We build leverless tyre changers and sell them to tyre shops from a catalogue. We need the tool head that rides on the machine's column: it takes the tyre off the rim, puts it back on and seats the bead with a blast of air.

1. Change between demounting and mounting under power, within 2.5 s.
2. Demounting puts 3 kN downward and 1 kN sideways on the tip. Mounting puts 1.5 kN on the surface that guides the bead. The sidewall presses up with 1 kN under the head's left side and must run past without being scraped.
3. In either working position the tip may shake by no more than 1 mm. Loss of air or current must not release it under load.
4. A finished alloy rim may rub against whatever lifts the bead off, without being marked.
5. The air nozzle must draw back at least 300 mm, clear of the tyre. It takes 315 N of recoil and a 500 N sideways knock. Where its travel closes on the head, leave the 100 mm hand gap of ISO 13854.
6. The column has a vertical T-rail with a head 34 mm wide and 12 mm thick, on a stem that passes a 13 mm slot. The lift ends in an ISO 8140 M16 clevis with a 16 mm pin. Seen from the front, the pin is 65.5 mm right of the rail's middle and 8 mm behind the front face of the rail's head.
7. The machine supplies air at 0.8 MPa, blast air through a 25 mm hose, and 24 V DC at up to 0.5 A through one 19-pin M16 connector.
8. With all travel included, stay within 450 mm wide, 400 mm high and 1,450 mm front to back. Mass is at most 35 kg.
9. Wear in the sliding guides must be adjustable on the machine with hand tools.
10. We need 300 heads a year.

The designer's answer:

**What the tyre does to the head**

Places are from the middle of the tool's shaft: x to the right, y toward the column, z up. The 3 kN bead pull acts 79 mm in front of the shaft, so it twists the tool with 3,000 × 0.079 = 237 N m. This torque sizes the lock. The nozzle's 500 N knock sizes the blaster's guides.

**Choosing the layout**

1. **One tool with two ends.** A hook for demounting and a lip with a roller for mounting share one shaft and swap places by a half turn. Two separate tools would need a second clevis, 168 mm over its cheeks. The head is already 408 mm wide, so it would pass the 450 mm limit.

2. **A pin holds the tool; the drive only turns it.** If the drive's 20 mm pinion radius had to hold 237 N m, the rack would see 11.9 kN. At 0.8 MPa that takes a piston of about 137 mm. With a lock pin, a 32 mm cylinder is enough.

3. **The nozzle rides on its own square arm.** Carried on the cylinder's round rod, the nozzle could turn and lose its aim, and every knock would land on the rod's bearing. The arm lies under its cylinder to save width, and its tube carries the blast air.

**Turning and locking the tool**

4. **Drive.** A module 2 rack turns a 20-tooth pinion. Half a turn takes π × 20 = 62.8 mm of the cylinder's 65 mm stroke, and two stop screws set the ends. On the rod side, 691 mm² × 0.8 MPa × 0.9 × 20 mm gives 9.9 N m. The turning parts are estimated at 3.6 kg; even 100 mm off the shaft they would need only 3.5 N m.

5. **Lock.** A hardened 12 mm pin enters a 75 mm index disc, 28 mm from the shaft. It carries 237 / 0.028 = 8.5 kN, or 75 MPa in shear, where its core yields above 300. The disc's face is 0.5 mm from the pin's guide, so the pin hardly bends. The 40 mm lock cylinder gives 190 N at 0.2 MPa. Its valve drives the pin home when current fails, and a spring keeps the pin in when air fails.

6. **Shaft.** Pin force, bead pull and side pull together put about 10 kN on the right bush: 10,000 / (20 × 14) = 36 MPa on phosphor bronze, with the tool standing still; the bronze yields above 120. The bush seats are reamed in one pass after welding, since welding would pull separately bored seats out of line. A screw and bronze pad set the end float to 0.2 mm.

7. **Tool.** It is 42CrMo4, investment cast, because hub, blade, hook and lip run into one another in curves. Where the shank is still 24 by 11 mm, the bead pull gives 3,000 × 25 / 484 mm³ = 155 MPa. The side pull adds about 65 MPa of bending and 60 MPa of twist. Steel tempered to 32 HRC yields far above that. A nylon guard stands 2 mm proud of the hook where the rim rubs.

8. **Mounting roller.** The acetal roller runs on a steel sleeve clamped by an M8 screw. The 1.5 kN acts 36 mm from the lip, which is 54 N m. The sleeve's foot needs about 19 kN of preload to stay shut. That is more than class 8.8 gives, so the screw must be class 10.9 or higher.

**Keeping the sidewall off the rack box**

9. A 23 mm acetal roller hangs from an 8 mm shelf welded to the left cheek. Its 1 kN acts 57 mm from the cheek: 57 N m over a root 185 mm long gives 29 MPa. The sheet box round the rack carries none of it.

**Guiding the nozzle**

10. **Arm.** It is 40 mm square tube with 2 mm walls, guided at two ribs 206 mm apart. With the nozzle forward, the knock acts 480 mm ahead of the front guide: 240 N m and about 70 MPa in the tube. The front pad carries 1.7 kN, or 4.0 MPa on acetal. Eight pads, each with its own shim, bear on the flats.

11. **Boom.** A 50 by 30 mm tube carries both ribs from the carriage. The same 240 N m gives about 60 MPa in it, and the closed section also resists twist.

12. **Cylinder.** An ISO 15552 cylinder of 63 mm bore and 350 mm stroke runs at 0.2 MPa, so a blocked nozzle pushes with no more than about 620 N. Its rod is 100 mm longer than standard to leave the hand gap. The tie plate floats on the rod, so the cylinder and arm need not be exactly parallel.

13. **Nozzle.** Its mouth, 45.4 by 6.9 mm inside with round ends, has 303 mm². The hose tail's 20 mm bore has 314 mm², so the narrowest place is in the nozzle. The nozzle is investment cast in stainless steel, which gives the change from round to flat in one piece.

**Hanging it on the rail**

14. Two ductile iron blocks, 211 mm apart, wrap the rail. The bead pull acts 283 mm in front of the lift pin, so each block carries 3,000 × 283 / 211 = 4.0 kN. The side pull, 281 mm in front of the middle of the rail's head, also twists each block with about 140 N m, which can raise the load near one edge of the head to about 8 kN. In each, a bronze wedge of 1 in 10 takes up 0.3 mm of wear over 3 mm of travel. A side screw moves it and a lock nut holds it.

**Making 300 a year**

- Plates, covers and brackets: laser cut, and folded where needed. This needs no dedicated tooling; tabs locate the clevis plates for welding.
- Left boss, shaft, sleeves, lock pin and bushes: turned. Right boss, rail blocks and gibs: milled.
- Rim guard: sintered PA12, which follows the hook's bends without a mould.
- Arm guides: moulded in a single cavity, because 2,400 a year repay it.
- Bought: three cylinders, valve block, regulator, fittings, switches, junction box, pipe elbow and fasteners.
- Weldments are powder coated with seats and threads masked.

**Air and wiring**

Most air tubes run behind the clevis and under the cylinder's hood, away from the tyre. The lock's two tubes drop behind their cylinder and pass under the back wall, where a clip holds them off the carriage's cut edge. Each switch and valve has its own plug in a junction box on the boom. The 25 mm blast hose hangs in a loop and follows the arm.

**Order of assembly**

1. Weld, ream and coat the clevis. Fit the thrust pad, bushes and lock guide from inside.
2. Fit guard, roller and disc to the tool. Hold it between the cheeks, slide the shaft in from the left and pin it.
3. Set the end float, then fit the lock pin, cylinder and link.
4. Fit the lower rail block, arm guides and turnover cylinder to the carriage, then the clevis and upper block.
5. Fit rack and pinion with the tool locked hook down, set the stops and close the box. Hang the sidewall roller under its shelf.
6. Lower the long cylinder into its tray, rod first and tilted 3 degrees. Bolt it and close its hood, then add the arm, tie plate and nozzle.
7. Fit valves and plugs last. They come off with nothing else removed.

**Check against the brief**

1. Changeover: met by calculation; 1.5 s to turn and 0.2 s each to unlock and lock, 1.9 s in all, of 2.5 s allowed.
2. Demounting loads: met by calculation for the hook, lock pin and bushes; the pins between disc and tool, the clevis and the carriage are to be tested. The weak spot is the disc's rim, 3.4 mm outside the lock hole, with an estimated 195 MPa; to be tested. Mounting load: met for the roller's screw in class 10.9, with about 25 kN for the 19 kN needed, but the parts list must still name that class; the 8 mm lip is to be tested. Sidewall load: to be tested; the roller's axle sees 310 MPa if the tyre spreads its load along the roller, and up to about 600 MPa if it presses at the middle. Its free-cutting steel yields below that, so it must become quenched and tempered 42CrMo4. Whether the bracket's ears, 3 mm above the roller's underside, scrape the sidewall is also to be tested.
3. Shake: missed by calculation, and still to be tested. Play in the lock and bushes adds up to about 0.8 mm in the turning direction; end float and play on the rail add up to about 1 mm sideways, so there is no margin. Both at once give √(0.8² + 1²) = 1.3 mm, so closer fits in lock, shaft and rail have to be worked out to bring the two together under 1 mm; they will cost more grinding. Holding without air or current: met in both locked positions. In mid-turn only trapped air holds the tool.
4. Rim marking: to be tested, once the guard's two steel screw heads, now flush with its face, are sunk below it.
5. Nozzle: met for travel; 350 mm parks it outside a 265/70 R17 tyre. The hand gap is met behind the cylinder, with 108 mm. In front of the front guide it is 102 mm, but ISO 15552 lets the stroke run 2.5 mm over, so the arm must be longer there. Recoil and knock: met by calculation for the boom. In the arm, blast air at 0.8 MPa adds about 140 MPa across the flat walls to the knock's 70 MPa, near the 235 MPa at which S235 yields; its corners and welds have to be worked out.
6. Rail and lift: met; the slot is 34.1 mm wide with a 13 mm mouth, wedged to the 12 mm head, and the 16 mm lift eye lies 65.5 mm right and 8 mm back.
7. Supplies: met; five coils and five sensors draw at most 0.26 A of the 0.5 A, through one 19-pin M16 connector, and the tail fits the 25 mm hose.
8. Size: met; 408 by 356 by about 1,300 mm with all travel, within 450 by 400 by 1,450. Mass: met by calculation; the pieces add up to about 31 kg, under the 35 kg allowed. Weigh the first head.
9. Adjustment: met for front-to-back wear on the rail, by the wedge screws, and for the arm, by its shims. Missed for sideways wear on the rail: the blocks' side faces have no adjustment. Each block needs a pad against the side of the rail's head, set by a screw and lock nut; the room for it has to be worked out.
10. Volume: the processes chosen suit 300 a year, but the welding and grinding hours have to be worked out.

Three points remain. The hook passes the back wall by only 3.8 mm, so the machine must keep hands away during the turn. It must turn the tool only while both hands hold a two-hand control, placed so that the tool stops before a hand can reach it. The fitting instructions must make this a condition of connecting the head. After a stop, the turnover and blaster cylinders stay under pressure and must be vented before service. Each cylinder needs a hand-operated vent valve that empties both chambers together, because air left in one would drive the piston; a tool stopped in mid-turn must be propped both ways before its cylinder is vented. Hands must stay clear of tool and nozzle until the air is out, because the smaller chamber empties first and the piston can still move. The lock spring has an estimated fatigue safety of only 1.23, so it needs a life test.

The two-hand control has to be part of your machine; please confirm that it is. No head may turn under power without it. The model that follows does not yet contain the vent valves, closer fits, side pads, longer arm, stronger axle, sunk screw heads or the class of the mounting roller's screw. All of them hold up its release: the vent valves protect people, and their place and tubing have to be worked out; the others are needed to meet your brief.

design.py (build123d, millimetres) builds the pieces and their assembly, and ends with product, the parts list, where each made piece names the folder of its shop programs. Its other words: bodies: what moves as one, the first standing still; joins: how the copies of a body hold; joints: a tree, each at 0 in the pose drawn; after: joints that move first; holds_by: the pair that keeps a setting, or hand, or load; stops: copies that meet at the end of a range; couples: gears, screws, belts and cables; springs: their two ends; cables: drawn only; order: each copy with the way it comes from, and how far; show: about six seconds of the product at work; stands: false if it is held, hung or bolted down; mounted: what a wall, door or bench holds; part_of: the larger machine; yearly: how many are made in a year; spec: the ratings, loads, sizes and flows of such a product; drives: what moves each axis; tools: tool points with their payload; tolerances: datums, sizes and fits that matter, by piece. Part 1 of 3:

FILE: design.py
"""Tool head of a leverless tyre changer: a hook and mounting lip that turn over, their lock, and a sliding bead blaster.

Places are measured from the middle of the tool shaft: x along it, y toward the machine's column, z up.
"""
import math

from build123d import *


SHAFT_Z = 185
RIGHT, LEFT, BACK, FRONT, UP, DOWN = (1, 0, 0), (-1, 0, 0), (0, 1, 0), (0, -1, 0), (0, 0, 1), (0, 0, -1)

# Stock, fits and threads
THICK_PLATE, PLATE, MID_PLATE, THIN_PLATE, SHEET = 12.7, 7.94, 6.35, 4.76, 3.04
RUN, CUT_PLAY, JIG_PLAY, LEAD = 0.05, 0.2, 0.3, 0.5
PIN_PRESS, PRESS, BUSH_PRESS = 0.03, 0.04, 0.06  # dowels, ground seats and turned seats in reamed holes
CLOSE_RUN, BOND_GAP, SLIP, DRAFT = 0.04, 0.03, 0.1, 0.5
TAB, TAB_H, CORNER_GAP = 15, 4, 0.8
CLEAR = {4: 4.5, 5: 5.5, 6: 6.6, 8: 9, 10: 11}
SINK = {4: 9, 5: 11.2, 8: 17.9}  # ISO 10642 heads
WASHER_T = {6: 1.6, 8: 1.6, 10: 2, 16: 3}  # ISO 7089
LOCK_WASHER_T = {4: 0.5, 5: 0.6, 8: 0.8}  # under the screws with a short grip
CLINCH_HOLE, WELD_NUT_HOLE, WELD_NUT_H = 5.4, 12.5, 8  # self-clinching nut M4; DIN 929 M10
G1, G1_PITCH, G1_DEPTH = 33.25, 2.309, 14  # ISO 228 G1
G38, G38_PITCH, G38_DEPTH = 16.66, 1.337, 8  # ISO 228 G3/8
G18, G18_PITCH, G18_DEPTH = 9.73, 0.907, 6  # ISO 228 G1/8

# Clevis
CHEEK_IN = 76
CHEEK_OUT = CHEEK_IN + PLATE
CLEVIS_HALF, CLEVIS_FRONT, CLEVIS_BACK, CLEVIS_TOP = 95, -25, 170, 152
CHIN_Z, HEEL_Z, CHIN_R = -23, -28, 10
WALL_Y, ROOF_Z = CLEVIS_BACK - PLATE, CLEVIS_TOP - PLATE
ROOF_FRONT, NOTCH_HALF, NOTCH_Y, SCALLOP_R = 51.5, 16, 98, 32
ROOF_TABS, WALL_TABS = (85, 148), (25, 85)
HANG_HOLE, HANG_D, ROOF_HOLE, ROOF_HOLE_D = (5, 15), 26, (-26, 139), 4
SLOPE, GUARD_L, GUARD_W, GUARD_R = 48, 116, 21, 10
GUARD_Z = CLEVIS_TOP - THIN_PLATE * math.cos(math.radians(SLOPE))
WING_W, WING_FLAT, WING_L, WING_R = 47, 20, 70, 62
GUSSET_ANGLE, GUSSET_W = 35, 75

# Shaft and its bearings
SHAFT_D, SHAFT_END, END_FLOAT = 20, 91, 0.2
BUSH_D, BUSH_L, BUSH_FLANGE_D, BUSH_FLANGE = 25, 13, 30, 2
SEAT_X, SPIGOT_D = 77.5, 31
SPIGOT_L = CHEEK_OUT - SEAT_X
BOSS_D, BOSS_L, BOSS_BORE_END, NOSE_D, NOSE_END = 34, 12, 8, 25, 37
LOBE_L, LOBE_R = 18, 8  # the right boss's lobe behind its nose, which seats the lock guide
PAD_D, PAD_T = 16, 6
BRASS_D, BRASS_T = 24, 1.5

# Tool
HUB_D, HUB_LEFT, HUB_RIGHT = 30, -(SEAT_X - BUSH_FLANGE - END_FLOAT / 2), 66
CROSS_PINS, PIN_D, CROSS_PIN_L = (-46, 46), 8, 26
BLADE_HALF, BLADE_Y, BLADE_T, TOOL_EDGE, CAST_FILLET = 32, -22, 12, 2.5, 2
TAPER_Z, NECK_X, NECK_Z = 34, -9, 113
FAIRING_Z, KEEL, KEEL_R = 52, (33, -20), 20
SHOULDER_Z, SHANK_Z = -24, -41
HOOK_HALF, HOOK_T, HOOK_ANGLE, KNEE_Y, KNEE_Z, HOOK_END = 12, 11, 51, -101, -76, -128
HEEL_R, TOE_T, TOE_KINK, TOE_TIP, TOE_RISE = 13, 8, -75, -56, 4
LIP_ANGLE, LIP_T, LIP_R, HORN_L, HORN_X, HORN_ROOT_X = 35, 8, 15, 36, 12, 30
ROLLER_AT = (48, -42, 131)
WEB_LEFT, WEB_BACK, WEB_LOW, WEB_HIGH, WEB_END_HIGH = -28, 18, -22, 28, 24
DRIVE_PINS, DRIVE_PIN_L, DRIVE_PIN_DEPTH, DRIVE_PIN_ZONE = ((9, 14), (9, -14)), 20, 14, 0.01
INSERT_W, INSERT_T, INSERT_SUNK, INSERT_FOOT, INSERT_SCREWS = 16, 4, 2, 14, (10, 39)
ROLLER_D, ROLLER_L, ROLLER_EDGE, ROLLER_GAP, RECESS_D = 48, 72, 4, 0.3, 26
SLEEVE_D, SLEEVE_L, SLEEVE_HEAD_D, SLEEVE_HEAD = 20, 49, 25, 3
RECESS_Z = SLEEVE_L - 2 * ROLLER_GAP
DISC_D, DISC_T = 75, 9

# Index lock
LOCK_Y, LOCK_Z, LINK_SPAN, LOCK_STROKE = 28, 2, 40, 10
LOCK_CYL_Y = LOCK_Y + LINK_SPAN
LOCK_CYL_W, LOCK_CYL_HOLES, LOCK_CYL_SUNK, LOCK_BORE, LOCK_ROD, LOCK_ROD_THREAD = 52, 40, 7, 40, 16, 13  # CQ2 pattern, 40 mm bore, no magnet
LOCK_CYL_L, LOCK_ROD_L = 29.5 + LOCK_STROKE, 36.5 + LOCK_STROKE
LINK_X, LINK_W, LINK_T = 126, 21, THICK_PLATE
LINK_SOCKET = CHEEK_OUT + LOCK_ROD_L - LINK_X
LOCK_PIN_D, LOCK_HEAD, LOCK_NOSE, LOCK_STEM_D, LOCK_THREAD = 12, 30, 2, 9, 10
LINK_ENDS = ((0, 5, LOCK_STEM_D + RUN), (LINK_SPAN, 8, LOCK_ROD + RUN))  # place, screw and socket
LOCK_PIN_L = LINK_X + LINK_SOCKET - HUB_RIGHT
STATIONS = [(LOCK_Y, LOCK_Z), (-LOCK_Y, -LOCK_Z)]
LOCK_SEAT_D, LOCK_FLANGE_D, LOCK_GUIDE_D, LOCK_GUIDE_L, LOCK_ROOM = 17, 21, 16, 46.5, 44
LOCK_SEAT_L = SPIGOT_L + LOBE_L
STEM_HOLE = 9.5  # clears the stem when the loaded pin tilts, and vents the spring's room
SPRING_D, SPRING_WIRE, SPRING_COILS, SPRING_FREE = 11.5, 1, 9, 38.5
SPRING_L = SEAT_X + LOCK_ROOM - HUB_RIGHT - LOCK_HEAD
LOCK_SCREWS = [(LOCK_CYL_Y + a * LOCK_CYL_HOLES / 2, LOCK_Z + b * LOCK_CYL_HOLES / 2) for a in (-1, 1) for b in (-1, 1)]

# Turnover drive
MODULE, TEETH, PRESSURE_ANGLE, BACKLASH = 2, 20, 20, 0.2  # more play than the lock has, so that the pin bears before the teeth
PITCH_R, TOOTH_PITCH = MODULE * TEETH / 2, math.pi * MODULE
RACK_TRAVEL = math.pi * PITCH_R
RACK_X, RACK_W, RACK_FRONT = -128, 20, -11
RACK_END, RACK_GAPS, DOG_Y, DOG_D, DOG_L, RACK_THREAD = 161, range(-1, 13), 127, 10, 40, 17
RACK_Z = PITCH_R - MODULE + RACK_W / 2
PINION_W, PINION_BORE, KEY_W, KEY_L, KEY_SUNK, KEYWAY_TO, SHAFT_THREAD = 21, 14, 5, 14, 3, 9.3, 13  # DIN 6885 key
PINION_X = RACK_X - PINION_W / 2
SHAFT_START = PINION_X + LEAD
SHAFT_L, PINION_SEAT = SHAFT_END - SHAFT_START, PINION_W - LEAD
RETAINER_D = 46
GUIDE_FRONT, GUIDE_BACK, GUIDE_LOW, GUIDE_TOP, GUIDE_PLAY, GUIDE_GRIP = -23, 28, 26, 56, 0.3, 50
GUIDE_SLEEVE_D, GUIDE_COLLAR_D, GUIDE_COLLAR, GUIDE_COUNTERBORE = 8, 10, 2, 10.5
GUIDE_SCREWS, LID_SCREW = ((-16, 47), (16, 47)), (0, 47)
STOP_X, STOP_REACH, STOP_L, LUG_L, LUG_W = -104, 6, 20, 29, 20
STOP_TIPS = ((DOG_Y + DOG_D / 2, 1), (DOG_Y - DOG_D / 2 - RACK_TRAVEL, -1))
TURN_CYL_W, TURN_CYL_L, TURN_CYL_HOLES, TURN_BORE, TURN_ROD, TURN_STROKE, TURN_PORTS = 45, 98, 34, 32, 12, 65, (11, 88)
TURN_FLOAT = 1  # the cylinder shifts this far each way under its screws, to line up with the rack
TURN_SCREWS = [(RACK_X + a * TURN_CYL_HOLES / 2, RACK_Z + b * TURN_CYL_HOLES / 2) for a in (-1, 1) for b in (-1, 1)]

# Rack box and sidewall roller
BOX_T, BOX_X, BOX_W, BOX_LOW, BOX_TOP, BOX_FRONT, BOX_BACK, WINDOW = 1.52, -148, 63.5, -27, 60, -27, 161, 23
BOX_FLOOR_W = 19  # a lip beside the roller's shelf
POSTS, POST_AF, POST_STUD, POST_THREAD = ((45, -4), (146, -4)), 10, 7.5, 10
LID_THREAD = 13
POST_L = -CHEEK_OUT - BOX_X - BOX_T
SIDE_ROLLER_AT, SIDE_ROLLER_D, SIDE_ROLLER_L, AXLE_D = (-140.5, BOX_FRONT, -42), 23, 106, 8
BRACKET_L, EAR_LEFT, EAR_RIGHT, EAR_LOW, EAR_TIP, BRACKET_WEB, EAR_GAP = 114, -8, 43, -11, 1, 12.5, 1.2
BRACKET_SCREWS = ((-106, -10), (-106, 70))
SHELF_FRONT, SHELF_NOTCH, SHELF_NOTCH_X = -24, 30, -116
AXLE_L, AXLE_HEAD_D, AXLE_SINK = 118, 9, 9.5  # the head lies flush in the front ear
CLIP_GROOVE, CLIP_GROOVE_W, CLIP_T, CLIP_GAP = 6, 0.8, 0.7, 0.5  # DIN 6799, behind the rear ear
CLIP_AT = BRACKET_L + CLIP_GAP

# Carriage
CARRIAGE_BACK = CLEVIS_BACK + MID_PLATE
CARRIAGE_LEFT, CARRIAGE_RIGHT, CARRIAGE_LOW, CARRIAGE_TOP, FLANGE_L = -135, 15, -107, 171, 38
CARRIAGE_BEND = 6.35
BRACE_X, BRACE_LOW, BRACE_RIGHT, BRACE_HIGH, BRACE_TOP = 34, -89.5, 72, -4.5, 125
RAIL_X, RAIL_NOTCH, NOTCH_ANGLE, RAIL_BOLT = -31.5, 37, 20, 36
RAIL_W, RAIL_T, RAIL_R, RAIL_STAND, RAIL_MOUTH = 34, 12, 3.5, 20, 13  # the column's T-rail
LIFT_AT, LIFT_PIN_D, LIFT_T, LIFT_REACH, LIFT_EYE_R, LIFT_FOOT = (34, 28), 16, 15.88, 28, 15, 50  # for the lift's ISO 8140 M16 x 1.5 clevis
BLOCK_W, BLOCK_T, BLOCK_H, BLOCK_ZS = 94, 40, 32, (-76, 135)
EAR_STEP_W, EAR_STEP_H = 22, 7  # keeps the upper block's right ear below the top plate
GIB_LEFT, GIB_RIGHT, GIB_H, GIB_FLOOR, GIB_TAPER, GIB_TRAVEL = -21, 13, 35, 10.5, 0.1, 3  # takes up 0.3 of wear
GIB_BACK_OFF, GIB_HEEL = 2, 2.5  # the gib draws back to go onto the rail; its heel is chamfered to clear the slot's round corner
PUSH_PIN_D, PUSH_PIN_BORE, PUSH_PIN_L, PUSH_PIN_DEPTH, PUSH_PIN_ZS = 4, 5, 40, 8, (-10, 11.5)  # the bore lets the pins rise and sink with the gib
LOW_BOLTS, HIGH_BOLTS = ([(RAIL_X + side * RAIL_BOLT, z) for side in (-1, 1)] for z in BLOCK_ZS)
ADJUSTER_Y, ADJUSTERS, ADJUSTER_L = 191, (-85, 148), 65
PUSH_PIN_Y, ADJUSTER_TIP = ADJUSTER_Y - CARRIAGE_BACK, RAIL_X + GIB_LEFT + PUSH_PIN_DEPTH - PUSH_PIN_L
PUSH_PIN_HOLES = [(PUSH_PIN_Y + GIB_TAPER * (GIB_TRAVEL - GIB_BACK_OFF) / 2, z) for z in PUSH_PIN_ZS]
CLEVIS_BOLTS, CLEVIS_DOWELS = ([(x, z) for z in zs for x in (-58, 58)] for zs in ((0, 111), (55,)))
MOUNT_EAR_X, MOUNT_EAR_H = -152, 52
TUBE_WINDOW, TUBE_WINDOW_SIZE = (-107, 89), (42, 30)
LIGHTENING, WINDOW_R = (((0, 85), (88, 48)), ((-31, 22), (26, 60))), 8  # where the back wall carries the load
SIDE_X, SIDE_FRONT, SIDE_BACK, SIDE_L, SIDE_TIP = CARRIAGE_LEFT - MID_PLATE, 173, 205, 99, 13

# Bead blaster
ARM_X, ARM_Z, ARM_W, ARM_WALL, ARM_R, ARM_NOSE, MITRE = -213, -40, 40, 2, 5, -125, 45
CAP_W, CAP_L, CAP_R = 38, 53, 5
SOCKET_Y, SOCKET_D, SOCKET_L, SOCKET_FLOOR, BLAST_BORE = -123, 39, 21, 2, 25
ELBOW_D, ELBOW_NECK, ELBOW_DROP, ELBOW_LEG, ELBOW_R, ELBOW_ANGLE, ELBOW_SWING, ELBOW_BEAD = 38, 5, 26, 25, 21, 45, 45, 40
NOZZLE_ROUND, NOZZLE_FLAT, NOZZLE_L, MOUTH_W, MOUTH_T, MOUTH_WALL = 20, 63, 80, 49, 10.5, 1.8
NOZZLE_BORE, FAN_START, THROAT_END = 26, 44, 56
SLIDE_Y, SLIDE_Z, SLIDE_W, SLIDE_HOLES = 90, 50, 75, 56.5  # ISO 15552, 63 mm bore
SLIDE_BORE, SLIDE_CAP, BARREL_W, SLIDE_PILOT, SLIDE_NOSE_L, SLIDE_ROD, ROD_THREAD = 63, 33, 69, 45, 29, 20, 32
SLIDE_STROKE = 350  # parks the nozzle outside a 265/70 R17 tyre
ROD_EXTENSION = 100  # leaves the ISO 13854 gap for a hand between tie plate and cylinder
SLIDE_L, ROD_OUT = 121 + SLIDE_STROKE, 37 + ROD_EXTENSION
CAP_BOLT_D, CAP_BOLT_HEAD, CAP_BOLT_L, CAP_BOLT_THREAD = 12, 21, 28, 16
SLIDE_END, SLIDE_BOLT_HOLE = SLIDE_Y + SLIDE_L, 8.4
SLIDE_TILT, EYE_OVAL = 3, 1.5  # the cylinder goes in rod first, tilted over the tray's front wall
SLIDE_BOLTS = [(a * SLIDE_HOLES / 2, SLIDE_Z - ARM_Z + b * SLIDE_HOLES / 2) for a in (-1, 1) for b in (-1, 1)]
SLIDE_PORT_X, SLIDE_PORT_IN, CUSHION_X, SLIDE_GROOVE = 11, 14, -10, 20
FLOAT_BORE, FLOAT_D, FLOAT_FLANGE_D, FLOAT_FLANGE, FLOAT_SIDE, FLOAT_END = 16.5, 21, 32, 3, 1.5, 1  # the tie plate's play on the rod
TIE_Y, TIE_W = SLIDE_END + ROD_OUT + WASHER_T[16], 44
FLOAT_BACK = TIE_Y + PLATE + FLOAT_END
TAIL_THREAD, TAIL_THREAD_L, TAIL_BARB, TAIL_L, TAIL_BORE = 30, 20, 25, 52, 20  # for 25 mm hose
TAIL_COLLAR_D, TAIL_COLLAR, TAIL_SEAT, TAIL_SEAT_L = 36, 5, 26, 10
BOOM_W, BOOM_H, BOOM_Z = 50, 30, -21
BOOM_X, BOOM_TOP = CARRIAGE_LEFT + BOOM_W / 2, BOOM_Z + BOOM_H / 2
FRONT_RIB_Y, RIB_HALF, RIB_CORNER, RIB_LAND = 355, 39, 18, 4
ARM_PLAY, ARM_GUIDE_W, ARM_GUIDE_T, ARM_GUIDE_FRONT, ARM_GUIDE_BACK, ARM_GUIDE_H, ARM_GUIDE_SCREW = 0.3, 28, 4, -6, 11, 17, 32
SHIM_L, SHIM_W, SHIM_T, SHIM_SUNK = 23, 6, 1.52, 1
ARM_SIDES = (RIGHT, UP, LEFT, DOWN)
ARM_GUIDE_HOLES = [(ARM_GUIDE_SCREW * x, ARM_GUIDE_SCREW * z) for x, _, z in ARM_SIDES]
RIB_WINDOW = ARM_W + ARM_PLAY + 2 * (ARM_GUIDE_T - SHIM_SUNK + SHIM_T)
TRAY_T, TRAY_LEFT, TRAY_RIGHT, TRAY_FRONT, TRAY_FLOOR, TRAY_RIM, TRAY_WALL = 2.28, -42, 42, 83, -42.5, -16.5, 38
FLOOR_WINDOWS, FLOOR_WINDOW_W, WALL_WINDOWS, WALL_WINDOW_H = ((50, 250), (300, 455)), 52, ((125, 255), (295, 455)), 48
SIGHT_NOTCH = (29, 68, 28)
CABLE_NOTCH, HOOD_REST, HOOD_SCREWS, HOOD_SCREW_Z, HOOD_TAB = (172, 218, 32), 250, (110, 425), -5, 20
HOOD_T, HOOD_TOP, HOOD_RIM, HOOD_RIGHT, HOOD_HOLE = 1.21, 43, -11.5, 40, 9.5
HOOD_L = SLIDE_END + 13 - TRAY_FRONT
ELBOW_WINDOW, TUBE_SLOT = (21, 38), (8, 74)

# Air and sensing
LOCK_PORTS, LOCK_FLOOR, LOCK_PISTON, LOCK_GROOVE, PORT_BOSS = (8, 28.5), 7, 13, 8, 4
TURN_HEAD, TURN_PISTON, TURN_SHOULDER, TURN_TIP, TURN_GROOVE = 13, 12, -8, -30, 7
VALVE_LEFT, VALVE_FRONT, VALVE_BACK, VALVE_Z, VALVE_H, SILENCER_Y = -152, 113, 161, 91.5, 26, 122
VALVE_SCREWS, VALVE_GRIP = ((133, 99), (146, 99)), 63  # above the hood, where a key reaches them
SLIDE_VALVE, TURN_VALVE, LOCK_VALVE, PORT_A, PORT_B, SUPPLY_X = -122, -112, -102, 86, 97, -147
VALVE_LEADS, VALVE_LEAD_Z, REGULATOR_AT = (-116, -120, -124), 80.5, (-108, 122)
INLET_W, INLET_H, INLET_L, INLET_Y, INLET_Z = 18, 30, 60, 138, 55
INLET_X = ARM_X + TRAY_RIGHT + INLET_W / 2
INLET_SCREWS, INLET_SCREW_DROP, INLET_PORT, INLET_BORE = (7, 22), 14, 42, 8.8
FITTING_RISE, FITTING_REACH, STRAIGHT_L = 15, 22, 16
SWITCH_D, SWITCH_L, SWITCH_SUNK = 4, 22, 1.6
SENSOR_L, SENSOR_GAP = 15, 0.6
HUB_BOX_Y, HUB_BOX_SIZE, HUB_BOX_SCREWS, SOCKET_PITCH, PLUG_L = 440, (140, 28, 22), 128, 14, 22
CLIP_X, CLIP_ZS, CLIP_SPAN, CLIP_SCREW, LINE_Y = -4, (-16, 46), 6, 12, CARRIAGE_BACK + 4
CLIP_H, LEAD_CLIP, EDGE_CLIP = 7, (-35, -48), (46, -38)
HUB_BOX_HOLES = [HUB_BOX_Y + side * HUB_BOX_SCREWS / 2 for side in (-1, 1)]
CLIP_SCREWS = [*[(CLIP_X + CLIP_SCREW, z) for z in CLIP_ZS], *[(x, z + CLIP_SCREW) for x, z in (LEAD_CLIP, EDGE_CLIP)]]


def sin(degrees):
    return math.sin(math.radians(degrees))


def cos(degrees):
    return math.cos(math.radians(degrees))


def tan(degrees):
    return math.tan(math.radians(degrees))


# The lip's underside about the roller's axis, and the hook's slanted face about its knee
LIP_PLANE = Plane(ROLLER_AT, LEFT, (0, sin(LIP_ANGLE), cos(LIP_ANGLE)))
SHANK_PLANE = Plane((0, KNEE_Y, KNEE_Z), RIGHT, (0, -cos(HOOK_ANGLE), sin(HOOK_ANGLE)))
BLAST_WAY = Vector(sin(ELBOW_ANGLE) * sin(ELBOW_SWING), -sin(ELBOW_ANGLE) * cos(ELBOW_SWING), -cos(ELBOW_ANGLE))
SOCKET_Z = ARM_Z - ARM_W / 2 - SOCKET_L
NOZZLE_AT = Vector(ARM_X, SOCKET_Y, SOCKET_Z - ELBOW_DROP) + BLAST_WAY * ELBOW_LEG


# ---------------------------------------------------------------- features

def square(pitch):
    return [(a * pitch / 2, b * pitch / 2) for a in (-1, 1) for b in (-1, 1)]


def outline(*corners, on=Plane.XY):
    """A sketch through corners (u, v) or (u, v, radius)."""
    with BuildSketch(on) as sketch:
        with BuildLine():
            Polyline(*[c[:2] for c in corners], close=True)
        make_face()
        for u, v, radius in (c for c in corners if len(c) == 3):
            fillet(sketch.vertices().sort_by_distance((u, v, 0))[0], radius)
    return sketch.sketch


def plate(thickness, *corners, on=Plane.XY, mode=Mode.ADD):
    extrude(outline(*corners, on=on), thickness, dir=on.z_dir, mode=mode)


def rod(d, start, end, at=((0, 0),), on=Plane.XY, mode=Mode.ADD):
    with BuildSketch(on.offset(start)) as sketch:
        with Locations(*at):
            Circle(d / 2)
    extrude(sketch.sketch, end - start, mode=mode)


def bore(d, start, end, at=((0, 0),), on=Plane.XY):
    rod(d, start, end, at, on, Mode.SUBTRACT)


def block(w, h, start, end, radius=0, at=((0, 0),), on=Plane.XY, mode=Mode.ADD):
    with BuildSketch(on.offset(start)) as sketch:
        with Locations(*at):
            RectangleRounded(w, h, radius) if radius else Rectangle(w, h)
    extrude(sketch.sketch, end - start, mode=mode)


def pocket(w, h, start, end, radius=0, at=((0, 0),), on=Plane.XY):
    block(w, h, start, end, radius, at, on, Mode.SUBTRACT)


def slab(x0, x1, y0, y1, z0, z1, mode=Mode.ADD):
    block(x1 - x0, y1 - y0, z0, z1, at=[((x0 + x1) / 2, (y0 + y1) / 2)], mode=mode)


def hexagon(flats, start, end, mode=Mode.ADD):
    with BuildSketch(Plane.XY.offset(start)) as sketch:
        RegularPolygon(flats / 2, 6, major_radius=False)
    extrude(sketch.sketch, end - start, mode=mode)


def countersink(d, face, at=((0, 0),), on=Plane.XY):
    with Locations(*[on.location * Pos(u, v, face) for u, v in at]):
        Cone(0, d / 2, d / 2, align=(Align.CENTER, Align.CENTER, Align.MAX), mode=Mode.SUBTRACT)


def bend(start, end, leg_a, leg_b, thickness, radius):
    """A square bend along the outside corner from start to end, between two legs that leave it those ways."""
    a, b = Vector(leg_a), Vector(leg_b)
    with BuildSketch(Plane(Vector(start) + (a + b) * (radius + thickness), -a, a.cross(b))) as sketch:
        Circle(radius + thickness)
        Circle(radius, mode=Mode.SUBTRACT)
        Rectangle(2 * (radius + thickness), 2 * (radius + thickness), align=Align.MIN, mode=Mode.INTERSECT)
    along = Vector(end) - Vector(start)
    extrude(sketch.sketch, along.length, dir=along.normalized())


def rims(piece, *places):
    """The round edges at each (diameter, z)."""
    return [e for e in piece.edges().filter_by(GeomType.CIRCLE) for d, z in places if abs(2 * e.radius - d) < 1e-3 and abs(e.arc_center.Z - z) < 1e-3]


SIDE = Plane.YZ  # (y, z), extruded along +x
FACE = Plane.XZ  # (x, z), extruded along -y


# ---------------------------------------------------------------- clevis

def cheek_blank():
    brow = GUARD_Z - (ROOF_FRONT - CLEVIS_FRONT) * tan(SLOPE)
    crown = ROOF_FRONT - (GUARD_Z - ROOF_Z) / tan(SLOPE)
    plate(PLATE, (CLEVIS_FRONT, CHIN_Z, CHIN_R), (WALL_Y, HEEL_Z), (WALL_Y, ROOF_Z), (crown, ROOF_Z), (CLEVIS_FRONT, brow))
    block(TAB, 2 * TAB_H, 0, PLATE, at=[(y, ROOF_Z) for y in ROOF_TABS])
    block(2 * TAB_H, TAB, 0, PLATE, at=[(WALL_Y, z) for z in WALL_TABS])
    bore(SPIGOT_D + CUT_PLAY, 0, PLATE)


def make_left_cheek():
    with BuildPart() as piece:
        cheek_blank()
        bore(5, 0, PLATE, GUIDE_SCREWS)
        bore(6, 0, PLATE, POSTS)
        bore(4, 0, PLATE, VALVE_SCREWS)
    return piece.part


def keyhole(d, play=0):
    """The right boss's outline: round about the shaft, with a lobe as wide as its nose about the lock pin."""
    with BuildSketch() as sketch:
        SlotCenterPoint((LOCK_Y / 2, LOCK_Z / 2), (LOCK_Y, LOCK_Z), NOSE_D + play)
        if d > NOSE_D:
            Circle((d + play) / 2)
            fillet(sketch.vertices().sort_by_distance((LOCK_Y / 2, LOCK_Z / 2, 0))[:2], LOBE_R - play / 2)
    return sketch.sketch


def make_right_cheek():
    with BuildPart() as piece:
        cheek_blank()
        extrude(keyhole(SPIGOT_D, CUT_PLAY), PLATE, dir=UP, mode=Mode.SUBTRACT)
        bore(5, 0, PLATE, LOCK_SCREWS)
    return piece.part


def make_top_plate():
    depth, notch = CLEVIS_BACK - ROOF_FRONT, NOTCH_Y - ROOF_FRONT
    with BuildPart() as piece:
        plate(PLATE, (0, notch), (NOTCH_HALF, notch, 2), (NOTCH_HALF, 0, SCALLOP_R), (CLEVIS_HALF, 0), (CLEVIS_HALF, depth), (0, depth))
        pocket(PLATE + CUT_PLAY, TAB + CUT_PLAY, 0, PLATE, at=[(CHEEK_IN + PLATE / 2, y - ROOF_FRONT) for y in ROOF_TABS])
        mirror(about=Plane.YZ)
        bore(ROOF_HOLE_D, 0, PLATE, [(ROOF_HOLE[0], ROOF_HOLE[1] - ROOF_FRONT)])
    return piece.part


def make_back_wall():
    with BuildPart() as piece:
        plate(PLATE, (-CLEVIS_HALF, HEEL_Z, 4), (CLEVIS_HALF, HEEL_Z, 4), (CLEVIS_HALF, ROOF_Z), (-CLEVIS_HALF, ROOF_Z))
        pocket(PLATE + CUT_PLAY, TAB + CUT_PLAY, 0, PLATE, at=[(side * (CHEEK_IN + PLATE / 2), z) for side in (-1, 1) for z in WALL_TABS])
        bore(HANG_D, 0, PLATE, [HANG_HOLE])
        bore(8, 0, PLATE, [*CLEVIS_BOLTS, *HIGH_BOLTS])
        bore(PIN_D - PIN_PRESS, 0, PLATE, CLEVIS_DOWELS)
    return piece.part


def make_gusset():
    with BuildPart() as piece:
        block(GUSSET_W, ROOF_Z - CHIN_Z, 0, SHEET)
    return piece.part


def make_left_guard():
    with BuildPart() as piece:
        with BuildSketch() as sketch:
            with BuildLine():
                Polyline((WING_W, -WING_FLAT), (WING_W, 0), (0, 0), (0, -GUARD_L), (GUARD_W, -GUARD_L), (GUARD_W, -WING_L))
                RadiusArc((GUARD_W, -WING_L), (WING_W, -WING_FLAT), WING_R)
            make_face()
            fillet(sketch.vertices().sort_by_distance((0, -GUARD_L, 0))[0], GUARD_R)
        extrude(amount=THIN_PLATE, dir=UP)
    return piece.part


def make_right_guard():
    with BuildPart() as piece:
        plate(THIN_PLATE, (0, 0), (-GUARD_W, 0), (-GUARD_W, -GUARD_L, 2), (0, -GUARD_L, GUARD_R))
    return piece.part


def make_stop_lug():
    with BuildPart() as piece:
        root = -CHEEK_OUT - STOP_X
        plate(MID_PLATE, (root, -LUG_W / 2), (root, LUG_W / 2), (root - LUG_L, LUG_W / 2, 4), (root - LUG_L, -LUG_W / 2, 4))
        bore(6, 0, MID_PLATE)
    return piece.part


def make_left_boss():
    with BuildPart() as piece:
        rod(SPIGOT_D, -SPIGOT_L, 0)
        rod(BOSS_D, 0, BOSS_L)
        bore(BUSH_D, -SPIGOT_L, BOSS_L)
        chamfer(rims(piece, (SPIGOT_D, -SPIGOT_L), (BUSH_D, -SPIGOT_L), (BOSS_D, BOSS_L)), LEAD)
    return piece.part


def make_right_boss():
    """One block seats the shaft's bush and the lock guide, so that only the tool's torque passes through its weld."""
    lock, inside, drill = [(LOCK_Y, LOCK_Z)], Plane.XY.rotated((180, 0, 0)), (BUSH_D - 0.5) / 2
    with BuildPart() as piece:
        extrude(keyhole(SPIGOT_D), SPIGOT_L, dir=DOWN)
        extrude(keyhole(BOSS_D), BOSS_L, dir=UP)
        extrude(keyhole(NOSE_D), LOBE_L, dir=UP)
        rod(NOSE_D, LOBE_L, NOSE_END)
        chamfer(rims(piece, (NOSE_D, NOSE_END)), LEAD)
        bore(BUSH_D, -SPIGOT_L, BOSS_BORE_END)
        with Locations((0, 0, BOSS_BORE_END)):  # the drill's point
            Cone(drill, 0, drill / tan(59), align=(Align.CENTER, Align.CENTER, Align.MIN), mode=Mode.SUBTRACT)
        bore(PAD_D, BOSS_BORE_END, BOSS_BORE_END + PAD_T)
        bore(10, 0, NOSE_END)
        bore(LOCK_SEAT_D, -SPIGOT_L, LOBE_L, lock)
        countersink(BUSH_D + 2 * LEAD, SPIGOT_L, on=inside)
        countersink(LOCK_SEAT_D + 2 * LEAD, SPIGOT_L, [(LOCK_Y, -LOCK_Z)], inside)
    return piece.part


def make_shaft_bush():
    seat, way = BUSH_D + BUSH_PRESS, SHAFT_D + BUSH_PRESS  # the bore closes to size as the bush is pressed in
    with BuildPart() as piece:
        rod(BUSH_FLANGE_D, -BUSH_FLANGE, 0)
        rod(seat, 0, BUSH_L)
        bore(way, -BUSH_FLANGE, BUSH_L)
        chamfer(rims(piece, (seat, BUSH_L), (way, BUSH_L), (way, -BUSH_FLANGE)), LEAD)
    return piece.part


def make_thrust_pad():
    with BuildPart() as piece:
        rod(PAD_D - CUT_PLAY, 0, PAD_T)
        chamfer(rims(piece, (PAD_D - CUT_PLAY, PAD_T)), LEAD)
    return piece.part


# ---------------------------------------------------------------- tool

def lip_point(along, above):
    point = LIP_PLANE.from_local_coords((0, along, above))
    return point.Y, point.Z


def lip_meets(y, above):
    start = lip_point(0, above)
    return y, start[1] - (y - start[0]) * tan(LIP_ANGLE)


def insert_body(play=0):
    """The rim guard's bent strip about the hook's knee; it wraps the heel and ends flush under the toe. With play, its seat."""
    shank, width = Plane((0, 0, 0), RIGHT, SHANK_PLANE.z_dir), INSERT_W + 2 * play
    proud, mitre, sole, foot = INSERT_T - INSERT_SUNK, tan(HOOK_ANGLE / 2), HOOK_END - KNEE_Z, INSERT_FOOT + play
    outer, inner = (shank.from_local_coords((0, INSERT_SCREWS[1], above)) for above in (proud, -INSERT_SUNK))
    with BuildPart() as strip:
        plate(width, (outer.Y, outer.Z), (-proud, proud * mitre, 8), (-proud, sole - play, HEEL_R + proud), (foot, sole - play), (foot, sole + INSERT_SUNK),
              (INSERT_SUNK, sole + INSERT_SUNK, HEEL_R - INSERT_SUNK), (INSERT_SUNK, -INSERT_SUNK * mitre, 4), (inner.Y, inner.Z), on=SIDE.offset(-width / 2))
        rod(width, -INSERT_SUNK, proud, [(0, INSERT_SCREWS[1])], shank)
    return strip.part


def tool_casting(stock=0):
    """The tool as cast, with that much stock on the hub's ends."""
    reach = ROLLER_AT[0] + LIP_R + 5
    crank_z = KNEE_Z + (BLADE_Y - KNEE_Y) / tan(HOOK_ANGLE)
    ham = (KNEE_Y + HOOK_T, KNEE_Z - HOOK_T * tan(HOOK_ANGLE / 2))
    groin = (ham[0] + (KEEL[1] - ham[1]) * tan(HOOK_ANGLE), KEEL[1])
    back, lip_x = BLADE_Y + BLADE_T, ROLLER_AT[0]
    with BuildPart() as piece:
        # Side view: lip, blade, cranked shank, hook and toe
        plate(2 * reach, lip_point(HORN_L + 2, 0), (*lip_meets(BLADE_Y, 0), 6), (BLADE_Y, crank_z, 30), (KNEE_Y, KNEE_Z, 6),
              (KNEE_Y, HOOK_END, HEEL_R), (TOE_KINK, HOOK_END, 30), (TOE_TIP + 2, HOOK_END + TOE_RISE + 1),
              (TOE_TIP + 2, HOOK_END + TOE_RISE + TOE_T), (TOE_KINK, HOOK_END + TOE_T, 22), (ham[0], HOOK_END + TOE_T, 5),
              (*ham, 6), (*groin, 12), (*KEEL, KEEL_R), (back, FAIRING_Z, 40), (*lip_meets(back, LIP_T), 16),
              lip_point(HORN_L + 2, LIP_T), on=SIDE.offset(-reach))
        # Front view: hook, shoulders and the taper to the neck
        low, high, step = HOOK_END - 5, CLEVIS_TOP + 20, NECK_Z - 12
        plate(300, (-HOOK_HALF, low), (HOOK_HALF, low), (HOOK_HALF, SHANK_Z, 10), (BLADE_HALF, SHOULDER_Z, 16), (BLADE_HALF, step),
              (reach, step), (reach, high), (NECK_X, high), (NECK_X, NECK_Z, 10), (-BLADE_HALF, TAPER_Z, 60),
              (-BLADE_HALF, SHOULDER_Z, 16), (-HOOK_HALF, SHANK_Z, 10), on=FACE.offset(-150), mode=Mode.INTERSECT)
        # The lip's horn and the round ear that carries the roller
        with BuildSketch(LIP_PLANE.offset(-35)):
            Rectangle(140, 140)
            add(outline((0, LIP_R), (lip_x - HORN_ROOT_X, LIP_R, 25), (lip_x - HORN_X, HORN_L, 8), (lip_x - NECK_X, HORN_L, 5),
                        (lip_x - NECK_X, 0), (80, 0), (80, -80), (lip_x - BLADE_HALF, -80), (lip_x - BLADE_HALF, -LIP_R, 3), (0, -LIP_R)), mode=Mode.SUBTRACT)
            Circle(LIP_R, mode=Mode.SUBTRACT)
        extrude(amount=50, mode=Mode.SUBTRACT)
        # Round toe
        with BuildSketch(Plane((0, TOE_TIP - HOOK_HALF, low))):
            Rectangle(4 * HOOK_HALF, 2 * HOOK_HALF, align=(Align.CENTER, Align.MIN))
            Circle(HOOK_HALF, mode=Mode.SUBTRACT)
        extrude(amount=25, mode=Mode.SUBTRACT)
        # Both edges run right round the tool, and the bead slides over them
        fillet([piece.edges().sort_by_distance((HOOK_HALF, y, (KNEE_Z + HOOK_END) / 2))[0] for y in (KNEE_Y, ham[0])], TOOL_EDGE)
        rod(HUB_D, HUB_LEFT - stock, HUB_RIGHT + stock, on=SIDE)
        # Web that takes the hook's torque to the index disc
        with BuildPart():
            plate(HUB_RIGHT + stock - WEB_LEFT, (0, WEB_LOW), (WEB_BACK, WEB_LOW, 5), (WEB_BACK, WEB_HIGH, 8), (0, WEB_HIGH), on=SIDE.offset(WEB_LEFT))
            plate(-WEB_BACK, (BLADE_HALF, WEB_HIGH), (2 * HUB_RIGHT - BLADE_HALF, 2 * WEB_END_HIGH - WEB_HIGH), (HUB_RIGHT, WEB_HIGH + 5), on=FACE, mode=Mode.SUBTRACT)
        # Cast fillets at the roots of the web and both sleeves
        roots = [(0, 0, WEB_HIGH), (0, 0, KEEL[1])]
        for side in (-1, 1):
            roots += [(side * BLADE_HALF, -HUB_D / 2, 0), ((BLADE_HALF + HUB_RIGHT) / 2, 0, side * HUB_D / 2)]
        fillet([min(piece.edges(), key=lambda e: e.distance_to(root)) for root in roots], CAST_FILLET)
        with Locations(SHANK_PLANE.origin):
            add(insert_body(JIG_PLAY), mode=Mode.SUBTRACT)
    return piece.part


def make_tool():
    with BuildPart() as piece:
        add(tool_casting())
        bore(SHAFT_D, HUB_LEFT, HUB_RIGHT, on=SIDE)
        countersink(SHAFT_D + 2 * LEAD, -HUB_LEFT, on=Plane.ZY)
        bore(PIN_D, -HUB_D, HUB_D, [(x, 0) for x in CROSS_PINS], FACE)
        bore(PIN_D - PIN_PRESS, HUB_RIGHT - DRIVE_PIN_DEPTH, HUB_RIGHT, DRIVE_PINS, SIDE)
        bore(4, -HOOK_T - 2, 0, [(0, along) for along in INSERT_SCREWS], SHANK_PLANE)
        bore(8, 0, LIP_T, on=LIP_PLANE)
    return piece.part


def make_rim_guard():
    shank, screws = Plane((0, 0, 0), RIGHT, SHANK_PLANE.z_dir), [(0, along) for along in INSERT_SCREWS]
    with BuildPart() as piece:
        add(insert_body())
        bore(CLEAR[4], -INSERT_T, INSERT_T, screws, shank)
        countersink(SINK[4], INSERT_T - INSERT_SUNK, screws, shank)
    return piece.part


def make_mounting_roller():
    with BuildPart() as piece:
        rod(ROLLER_D, 0, ROLLER_L)
        fillet(rims(piece, (ROLLER_D, 0), (ROLLER_D, ROLLER_L)), ROLLER_EDGE)
        bore(SLEEVE_D, 0, ROLLER_L)
        bore(RECESS_D, RECESS_Z, ROLLER_L)
        chamfer(rims(piece, (RECESS_D, ROLLER_L), (SLEEVE_D, RECESS_Z)), LEAD)
    return piece.part


def make_roller_sleeve():
    with BuildPart() as piece:
        rod(SLEEVE_D - 3 * RUN, 0, SLEEVE_L)
        rod(SLEEVE_HEAD_D, SLEEVE_L, SLEEVE_L + SLEEVE_HEAD)
        bore(8.4, 0, SLEEVE_L + SLEEVE_HEAD)
        chamfer(rims(piece, (SLEEVE_D - 3 * RUN, 0), (SLEEVE_HEAD_D, SLEEVE_L + SLEEVE_HEAD)), LEAD)
    return piece.part


def make_index_disc():
    with BuildPart() as piece:
        rod(DISC_D, 0, DISC_T)
        bore(SHAFT_D, 0, DISC_T)
        chamfer(rims(piece, (DISC_D, 0), (DISC_D, DISC_T), (SHAFT_D, 0)), LEAD)
        bore(PIN_D - PIN_PRESS, 0, DISC_T, DRIVE_PINS)
        bore(LOCK_PIN_D, 0, DISC_T, STATIONS)
        countersink(LOCK_PIN_D + 2 * LEAD, DISC_T, STATIONS)
    return piece.part


def make_shaft():
    with BuildPart() as piece:
        rod(PINION_BORE - 0.02, 0, PINION_SEAT)
        rod(SHAFT_D - RUN, PINION_SEAT, SHAFT_L)
        chamfer(rims(piece, (PINION_BORE - 0.02, 0), (SHAFT_D - RUN, SHAFT_L)), LEAD)
        with BuildSketch(FACE.offset(PINION_BORE / 2 - KEY_SUNK)):
            with Locations((0, RACK_X - SHAFT_START)):
                SlotOverall(KEY_L, KEY_W, rotation=90)
        extrude(amount=KEY_W, mode=Mode.SUBTRACT)
        bore(5, 0, SHAFT_THREAD)
        bore(PIN_D, -SHAFT_D, SHAFT_D, [(0, x - SHAFT_START) for x in CROSS_PINS], FACE)
    return piece.part


# ---------------------------------------------------------------- turnover drive

def flank(radius, side):
    """A point of the pinion's involute, on the tooth that points along x."""
    base = PITCH_R * cos(PRESSURE_ANGLE)
    roll = math.acos(min(base / radius, 1))
    half = (TOOTH_PITCH / 2 - BACKLASH) / (2 * PITCH_R) + tan(PRESSURE_ANGLE) - math.radians(PRESSURE_ANGLE) - math.tan(roll) + roll
    return radius * math.cos(half), side * radius * math.sin(half)


def make_pinion():
    base, root, tip = PITCH_R * cos(PRESSURE_ANGLE), PITCH_R - 1.25 * MODULE, PITCH_R + MODULE
    with BuildSketch() as tooth:
        with BuildLine():
            for side in (-1, 1):
                Spline(*[flank(base + (tip - base) * k / 5, side) for k in range(6)])
            Polyline(flank(base, 1), flank(root - 1, 1), flank(root - 1, -1), flank(base, -1))
            ThreePointArc(flank(tip, -1), (tip, 0), flank(tip, 1))
        make_face()
    with BuildPart() as piece:
        with BuildSketch():
            Circle(root)
            with PolarLocations(0, TEETH):
                add(tooth.sketch)
        extrude(amount=PINION_W)
        bore(PINION_BORE, 0, PINION_W)
        chamfer(rims(piece, (PINION_BORE, PINION_W)), LEAD)
        slab(0, KEYWAY_TO, -KEY_W / 2, KEY_W / 2, 0, PINION_W, Mode.SUBTRACT)
    return piece.part


def make_pinion_washer():
    with BuildPart() as piece:
        rod(RETAINER_D, 0, SHEET)
        bore(CLEAR[5], 0, SHEET)
    return piece.part


def make_rack():
    """About the pitch point, along y, with the teeth down."""
    def gap(height):
        return TOOTH_PITCH / 4 + BACKLASH / 2 - height * tan(PRESSURE_ANGLE)

    middle, root = RACK_Z - PITCH_R, 1.25 * MODULE
    with BuildPart() as piece:
        slab(-RACK_W / 2, RACK_W / 2, RACK_FRONT, RACK_END, -MODULE, RACK_W - MODULE)
        with BuildSketch(SIDE):
            with Locations(*[(k * TOOTH_PITCH, 0) for k in RACK_GAPS]):
                Polygon((-gap(-MODULE), -MODULE), (gap(-MODULE), -MODULE), (gap(root), root), (-gap(root), root), align=None)
        extrude(amount=RACK_W, both=True, mode=Mode.SUBTRACT)
        bore(DOG_D - PIN_PRESS, -RACK_W, RACK_W, [(DOG_Y, middle)], SIDE)
        bore(10, -RACK_END, RACK_THREAD - RACK_END, [(0, middle)], FACE)  # M10 x 1.25 for the piston rod
    return piece.part


def make_rack_guide():
    """About the rack's back, over the pinion."""
    left, right, level = BOX_X + BOX_T - RACK_X, -CHEEK_OUT - RACK_X, RACK_Z + RACK_W / 2
    screws = [(y, z - level) for y, z in GUIDE_SCREWS]
    with BuildPart() as piece:
        slab(left, right, GUIDE_FRONT, GUIDE_BACK, GUIDE_LOW - level, GUIDE_TOP - level)
        slab(-(RACK_W + GUIDE_PLAY) / 2, (RACK_W + GUIDE_PLAY) / 2, GUIDE_FRONT, GUIDE_BACK, GUIDE_LOW - level, GUIDE_PLAY / 3, Mode.SUBTRACT)
        bore(GUIDE_SLEEVE_D, left, right, screws, SIDE)
        bore(GUIDE_COUNTERBORE, left, right - GUIDE_GRIP, screws, SIDE)
        bore(5, left, left + LID_THREAD, [(LID_SCREW[0], LID_SCREW[1] - level)], SIDE)
    return piece.part


def make_guide_sleeve():
    """Takes the screw's preload into the cheek, steel on steel; its collar keeps the acetal guide in place."""
    with BuildPart() as piece:
        rod(GUIDE_SLEEVE_D - SLIP, 0, GUIDE_GRIP)
        rod(GUIDE_COLLAR_D, GUIDE_GRIP, GUIDE_GRIP + GUIDE_COLLAR)
        bore(CLEAR[5], 0, GUIDE_GRIP + GUIDE_COLLAR)
        chamfer(rims(piece, (GUIDE_SLEEVE_D - SLIP, 0)), 0.3)
    return piece.part


def make_rack_box():
    t, turn = BOX_T, 2 * BOX_T
    with BuildPart() as piece:
        slab(0, t, BOX_FRONT + turn, BOX_BACK, BOX_LOW + turn, BOX_TOP - turn)
        bend((0, BOX_FRONT + turn, BOX_TOP), (0, BOX_BACK, BOX_TOP), DOWN, RIGHT, t, t)
        bend((0, BOX_FRONT + turn, BOX_LOW), (0, BOX_BACK, BOX_LOW), UP, RIGHT, t, t)
        bend((0, BOX_FRONT, BOX_LOW + turn), (0, BOX_FRONT, BOX_TOP - turn), BACK, RIGHT, t, t)
        slab(turn, BOX_W, BOX_FRONT, BOX_BACK, BOX_TOP - t, BOX_TOP)
        slab(turn, BOX_FLOOR_W, BOX_FRONT, BOX_BACK, BOX_LOW, BOX_LOW + t)
        slab(turn, BOX_W, BOX_FRONT, BOX_FRONT + t, BOX_LOW + t + CORNER_GAP, BOX_TOP - t - CORNER_GAP)
        pocket(WINDOW, WINDOW, -BOX_FRONT - t, -BOX_FRONT, at=[(RACK_X - BOX_X, RACK_Z)], on=FACE)  # the rack runs out here
        bore(CLEAR[5], 0, t, [*POSTS, LID_SCREW], SIDE)
    return piece.part


def make_box_post():
    with BuildPart() as piece:
        hexagon(POST_AF, 0, POST_L)
        rod(4.6, -1.6, 0)
        rod(6, -POST_STUD, -1.6)
        chamfer(rims(piece, (6, -POST_STUD)), 0.7)
        bore(5, POST_L - POST_THREAD, POST_L)
    return piece.part


def make_roller_shelf():
    """Takes the sidewall roller's load into the left cheek; it closes the box from below, notched for the pinion."""
    left = SIDE_ROLLER_AT[0] + BRACKET_WEB
    with BuildPart() as piece:
        plate(PLATE, (-CHEEK_OUT, SHELF_FRONT), (-CHEEK_OUT, BOX_BACK), (left, BOX_BACK, 3), (left, SHELF_NOTCH / 2), (SHELF_NOTCH_X, SHELF_NOTCH / 2, 1),
              (SHELF_NOTCH_X, -SHELF_NOTCH / 2, 1), (left, -SHELF_NOTCH / 2), (left, SHELF_FRONT, 3))
        bore(5, 0, PLATE, BRACKET_SCREWS)
    return piece.part

def make_roller_bracket():
    x0, y0, z0 = SIDE_ROLLER_AT
    top = BOX_LOW - z0
    root, relief = top - 2 * SHEET, top - 2.5 * SHEET
    with BuildPart() as piece:
        slab(BRACKET_WEB, EAR_RIGHT, 2 * SHEET, BRACKET_L - 2 * SHEET, top - SHEET, top)
        for y, inward in ((0, BACK), (BRACKET_L, FRONT)):
            bend((BRACKET_WEB, y, top), (EAR_RIGHT, y, top), inward, DOWN, SHEET, SHEET)
            plate(-inward[1] * SHEET, (EAR_LEFT, top - EAR_GAP, 1), (EAR_LEFT, EAR_LOW, 10), (EAR_RIGHT, EAR_TIP, 5), (EAR_RIGHT, root), (BRACKET_WEB, root),
                  (BRACKET_WEB, relief), (BRACKET_WEB - SHEET, relief), (BRACKET_WEB - SHEET, top - EAR_GAP), on=FACE.offset(-y))
        bore(AXLE_D, -BRACKET_L, 0, on=FACE)
        countersink(AXLE_SINK, 0, on=FACE)
        bore(CLEAR[5], top - SHEET, top, [(x - x0, y - y0) for x, y in BRACKET_SCREWS])
    return piece.part


def make_sidewall_roller():
    with BuildPart() as piece:
        rod(SIDE_ROLLER_D, 0, SIDE_ROLLER_L)
        chamfer(rims(piece, (SIDE_ROLLER_D, 0), (SIDE_ROLLER_D, SIDE_ROLLER_L)), 1)
        bore(AXLE_D, 0, SIDE_ROLLER_L)
    return piece.part


def make_sidewall_axle():
    """Holds both of the bracket's ears between its countersunk head and its clip, so that they share the tyre's scuff along the roller."""
    d, land = AXLE_D - CUT_PLAY, (AXLE_SINK - AXLE_HEAD_D) / 2
    with BuildPart() as piece:
        rod(AXLE_HEAD_D, 0, land)
        with Locations((0, 0, land)):
            Cone(AXLE_HEAD_D / 2, d / 2, (AXLE_HEAD_D - d) / 2, align=(Align.CENTER, Align.CENTER, Align.MIN))
        rod(d, 0, CLIP_AT)
        rod(CLIP_GROOVE, CLIP_AT, AXLE_L)
        rod(d, CLIP_AT + CLIP_GROOVE_W, AXLE_L)
        chamfer(rims(piece, (d, AXLE_L)), LEAD)
    return piece.part


# ---------------------------------------------------------------- index lock

def make_lock_guide(stock=0):
    """Pressed in from inside the clevis: its flange keeps it from moving out, and the index disc from moving in."""
    seat, way = LOCK_SEAT_D + PRESS + 2 * stock, LOCK_PIN_D + PRESS / 2 - 2 * stock  # the bore closes to size as the guide is pressed in
    with BuildPart() as piece:
        revolve(outline((0, -BUSH_FLANGE), (LOCK_FLANGE_D / 2, -BUSH_FLANGE), (LOCK_FLANGE_D / 2, 0), (seat / 2, 0, LEAD), (seat / 2, LOCK_SEAT_L - 1),
                        (LOCK_GUIDE_D / 2, LOCK_SEAT_L + 1), (LOCK_GUIDE_D / 2, LOCK_GUIDE_L), (0, LOCK_GUIDE_L), on=FACE), Axis.Z)
        bore(way, -BUSH_FLANGE, LOCK_ROOM)
        bore(STEM_HOLE, 0, LOCK_GUIDE_L)
        chamfer(rims(piece, (way, -BUSH_FLANGE)), 0.4 + stock / 2)
    return piece.part


def make_lock_pin(stock=0):
    head, stem = (LOCK_PIN_D - CLOSE_RUN) / 2, LOCK_STEM_D / 2
    with BuildPart() as piece:
        revolve(outline((0, 0), (head - LOCK_NOSE * tan(20), 0), (head + stock, LOCK_NOSE + stock / tan(20)), (head + stock, LOCK_HEAD),
                        (stem, LOCK_HEAD, LEAD), (stem, LOCK_PIN_L), (0, LOCK_PIN_L), on=FACE), Axis.Z)
        chamfer(rims(piece, (LOCK_STEM_D, LOCK_PIN_L)), 0.3)
        bore(5, LOCK_PIN_L - LOCK_THREAD, LOCK_PIN_L)
    return piece.part


def make_lock_spring():
    with BuildPart() as piece:
        rod(SPRING_D, 0, SPRING_L)
        bore(SPRING_D - 2 * SPRING_WIRE, 0, SPRING_L)
    return piece.part


def make_lock_link():
    with BuildPart() as piece:
        with BuildSketch():
            with Locations((LINK_SPAN / 2, 0)):
                SlotCenterToCenter(LINK_SPAN, LINK_W)
        extrude(amount=LINK_T)
        for along, screw, socket in LINK_ENDS:
            bore(socket, 0, LINK_SOCKET, [(along, 0)])  # bears the link's moment in place of the screw
            bore(CLEAR[screw], 0, LINK_T, [(along, 0)])
            countersink(SINK[screw], LINK_T, [(along, 0)])
    return piece.part


# ---------------------------------------------------------------- carriage

def make_carriage():
    t, turn = MID_PLATE, MID_PLATE + CARRIAGE_BEND
    low, high = CARRIAGE_LOW + turn, CARRIAGE_TOP - turn
    ear_low, ear_high = RACK_Z - MOUNT_EAR_H / 2, RACK_Z + MOUNT_EAR_H / 2
    with BuildPart() as piece:
        plate(-t, (CARRIAGE_LEFT, low), (CARRIAGE_RIGHT, low), (CARRIAGE_RIGHT, BRACE_LOW, 2), (BRACE_X, BRACE_LOW, 4), (BRACE_RIGHT, BRACE_HIGH, 10),
              (BRACE_RIGHT, BRACE_TOP, 10), (CARRIAGE_RIGHT, BRACE_TOP, 4), (CARRIAGE_RIGHT, high), (CARRIAGE_LEFT, high),
              (CARRIAGE_LEFT, ear_high), (MOUNT_EAR_X, ear_high, 4), (MOUNT_EAR_X, ear_low, 4), (CARRIAGE_LEFT, ear_low), on=FACE)
        for edge, root, side in ((CARRIAGE_TOP, high, 1), (CARRIAGE_LOW, low, -1)):
            bend((CARRIAGE_LEFT, 0, edge), (CARRIAGE_RIGHT, 0, edge), (0, 0, -side), BACK, t, CARRIAGE_BEND)
            slab(CARRIAGE_LEFT, CARRIAGE_RIGHT, turn, FLANGE_L, *sorted((edge, edge - side * t)))
            plate(RAIL_NOTCH, (turn, root), (0, root + side * turn * tan(NOTCH_ANGLE)), (0, edge + side * t), (FLANGE_L, edge + side * t), (FLANGE_L, root),
                  on=SIDE.offset(RAIL_X - RAIL_NOTCH / 2), mode=Mode.SUBTRACT)
        bore(CLEAR[10], -t, 0, LOW_BOLTS, FACE)
        bore(CLEAR[8], -t, 0, [*CLEVIS_BOLTS, *HIGH_BOLTS], FACE)
        bore(PIN_D + JIG_PLAY, -t, 0, CLEVIS_DOWELS, FACE)
        bore(6 + 2 * TURN_FLOAT, -t, 0, TURN_SCREWS, FACE)
        bore(TURN_ROD + 10 + 2 * TURN_FLOAT, -t, 0, [(RACK_X, RACK_Z)], FACE)
        bore(4, -t, 0, CLIP_SCREWS, FACE)
        pocket(*TUBE_WINDOW_SIZE, -t, 0, 4, [TUBE_WINDOW], FACE)
        for centre, size in LIGHTENING:
            pocket(*size, -t, 0, WINDOW_R, [centre], FACE)
    return piece.part


def make_side_plate():
    """About its adjuster; one lies above the turnover cylinder and one below."""
    front, back = SIDE_FRONT - ADJUSTER_Y, SIDE_BACK - ADJUSTER_Y
    with BuildPart() as piece:
        plate(MID_PLATE, (front, SIDE_TIP, 5), (front, SIDE_TIP - SIDE_L), (0, SIDE_TIP - SIDE_L, 3), (back, -2 * SIDE_TIP, 10), (back, SIDE_TIP, 5))
        bore(WELD_NUT_HOLE, 0, MID_PLATE)
    return piece.part


def make_lift_lug():
    """The lift's clevis straddles it, with its pin in double shear and its clip in the open."""
    with BuildPart() as piece:
        plate(LIFT_T, (0, -LIFT_FOOT / 2), (LIFT_REACH / 2, -LIFT_EYE_R, 10), (LIFT_REACH + LIFT_EYE_R, -LIFT_EYE_R, 12),
              (LIFT_REACH + LIFT_EYE_R, LIFT_EYE_R, 12), (LIFT_REACH / 2, LIFT_EYE_R, 10), (0, LIFT_FOOT / 2))
        bore(LIFT_PIN_D, 0, LIFT_T, [(LIFT_REACH, 0)])
    return piece.part


def gib_floor(x):
    return x, GIB_FLOOR + GIB_TAPER * x


def rail_slot():
    """Room for the rail's head, over a sloping floor for the gib."""
    half, lip, end, ceiling = (RAIL_W + SLIP) / 2, RAIL_STAND + RAIL_T, GIB_LEFT - GIB_TRAVEL, RAIL_STAND + 1
    return outline((*gib_floor(end), RAIL_R), (*gib_floor(half), RAIL_R), (half, lip, RAIL_R), (-half, lip, RAIL_R), (-half, ceiling), (end, ceiling, RAIL_R))


def make_rail_block():
    """Wraps the rail, which runs along z, so that the head's side load reaches its bolts without prying."""
    with BuildPart() as piece:
        slab(-BLOCK_W / 2, BLOCK_W / 2, 0, BLOCK_T, -BLOCK_H / 2, BLOCK_H / 2)
        extrude(rail_slot(), BLOCK_H / 2, both=True, mode=Mode.SUBTRACT)
        slab(-RAIL_MOUTH / 2, RAIL_MOUTH / 2, RAIL_STAND, BLOCK_T, -BLOCK_H / 2, BLOCK_H / 2, Mode.SUBTRACT)
        slab(BLOCK_W / 2 - EAR_STEP_W, BLOCK_W / 2, 0, BLOCK_T, BLOCK_H / 2 - EAR_STEP_H, BLOCK_H / 2, Mode.SUBTRACT)
        bore(CLEAR[10], -BLOCK_T, 0, [(side * RAIL_BOLT, 0) for side in (-1, 1)], FACE)
        bore(PUSH_PIN_BORE, -BLOCK_W / 2, GIB_LEFT, PUSH_PIN_HOLES, SIDE)
    return piece.part


def gib_section():
    heel, corner = gib_floor(GIB_LEFT + GIB_HEEL), gib_floor(GIB_RIGHT - RAIL_R)
    return outline((GIB_LEFT, heel[1] + GIB_HEEL), heel, corner, (GIB_RIGHT, corner[1] + RAIL_R), (GIB_RIGHT, RAIL_STAND), (GIB_LEFT, RAIL_STAND))


def make_rail_gib():
    """A 1 in 10 wedge. The adjuster drives it up its floor by a push pin, until the rail runs between it and the block's lips with 0.03 of play."""
    with BuildPart() as piece:
        extrude(gib_section(), GIB_H / 2, both=True)
        bore(PUSH_PIN_D + BOND_GAP, GIB_LEFT, GIB_LEFT + PUSH_PIN_DEPTH, [(PUSH_PIN_Y, z) for z in PUSH_PIN_ZS], SIDE)
    return piece.part
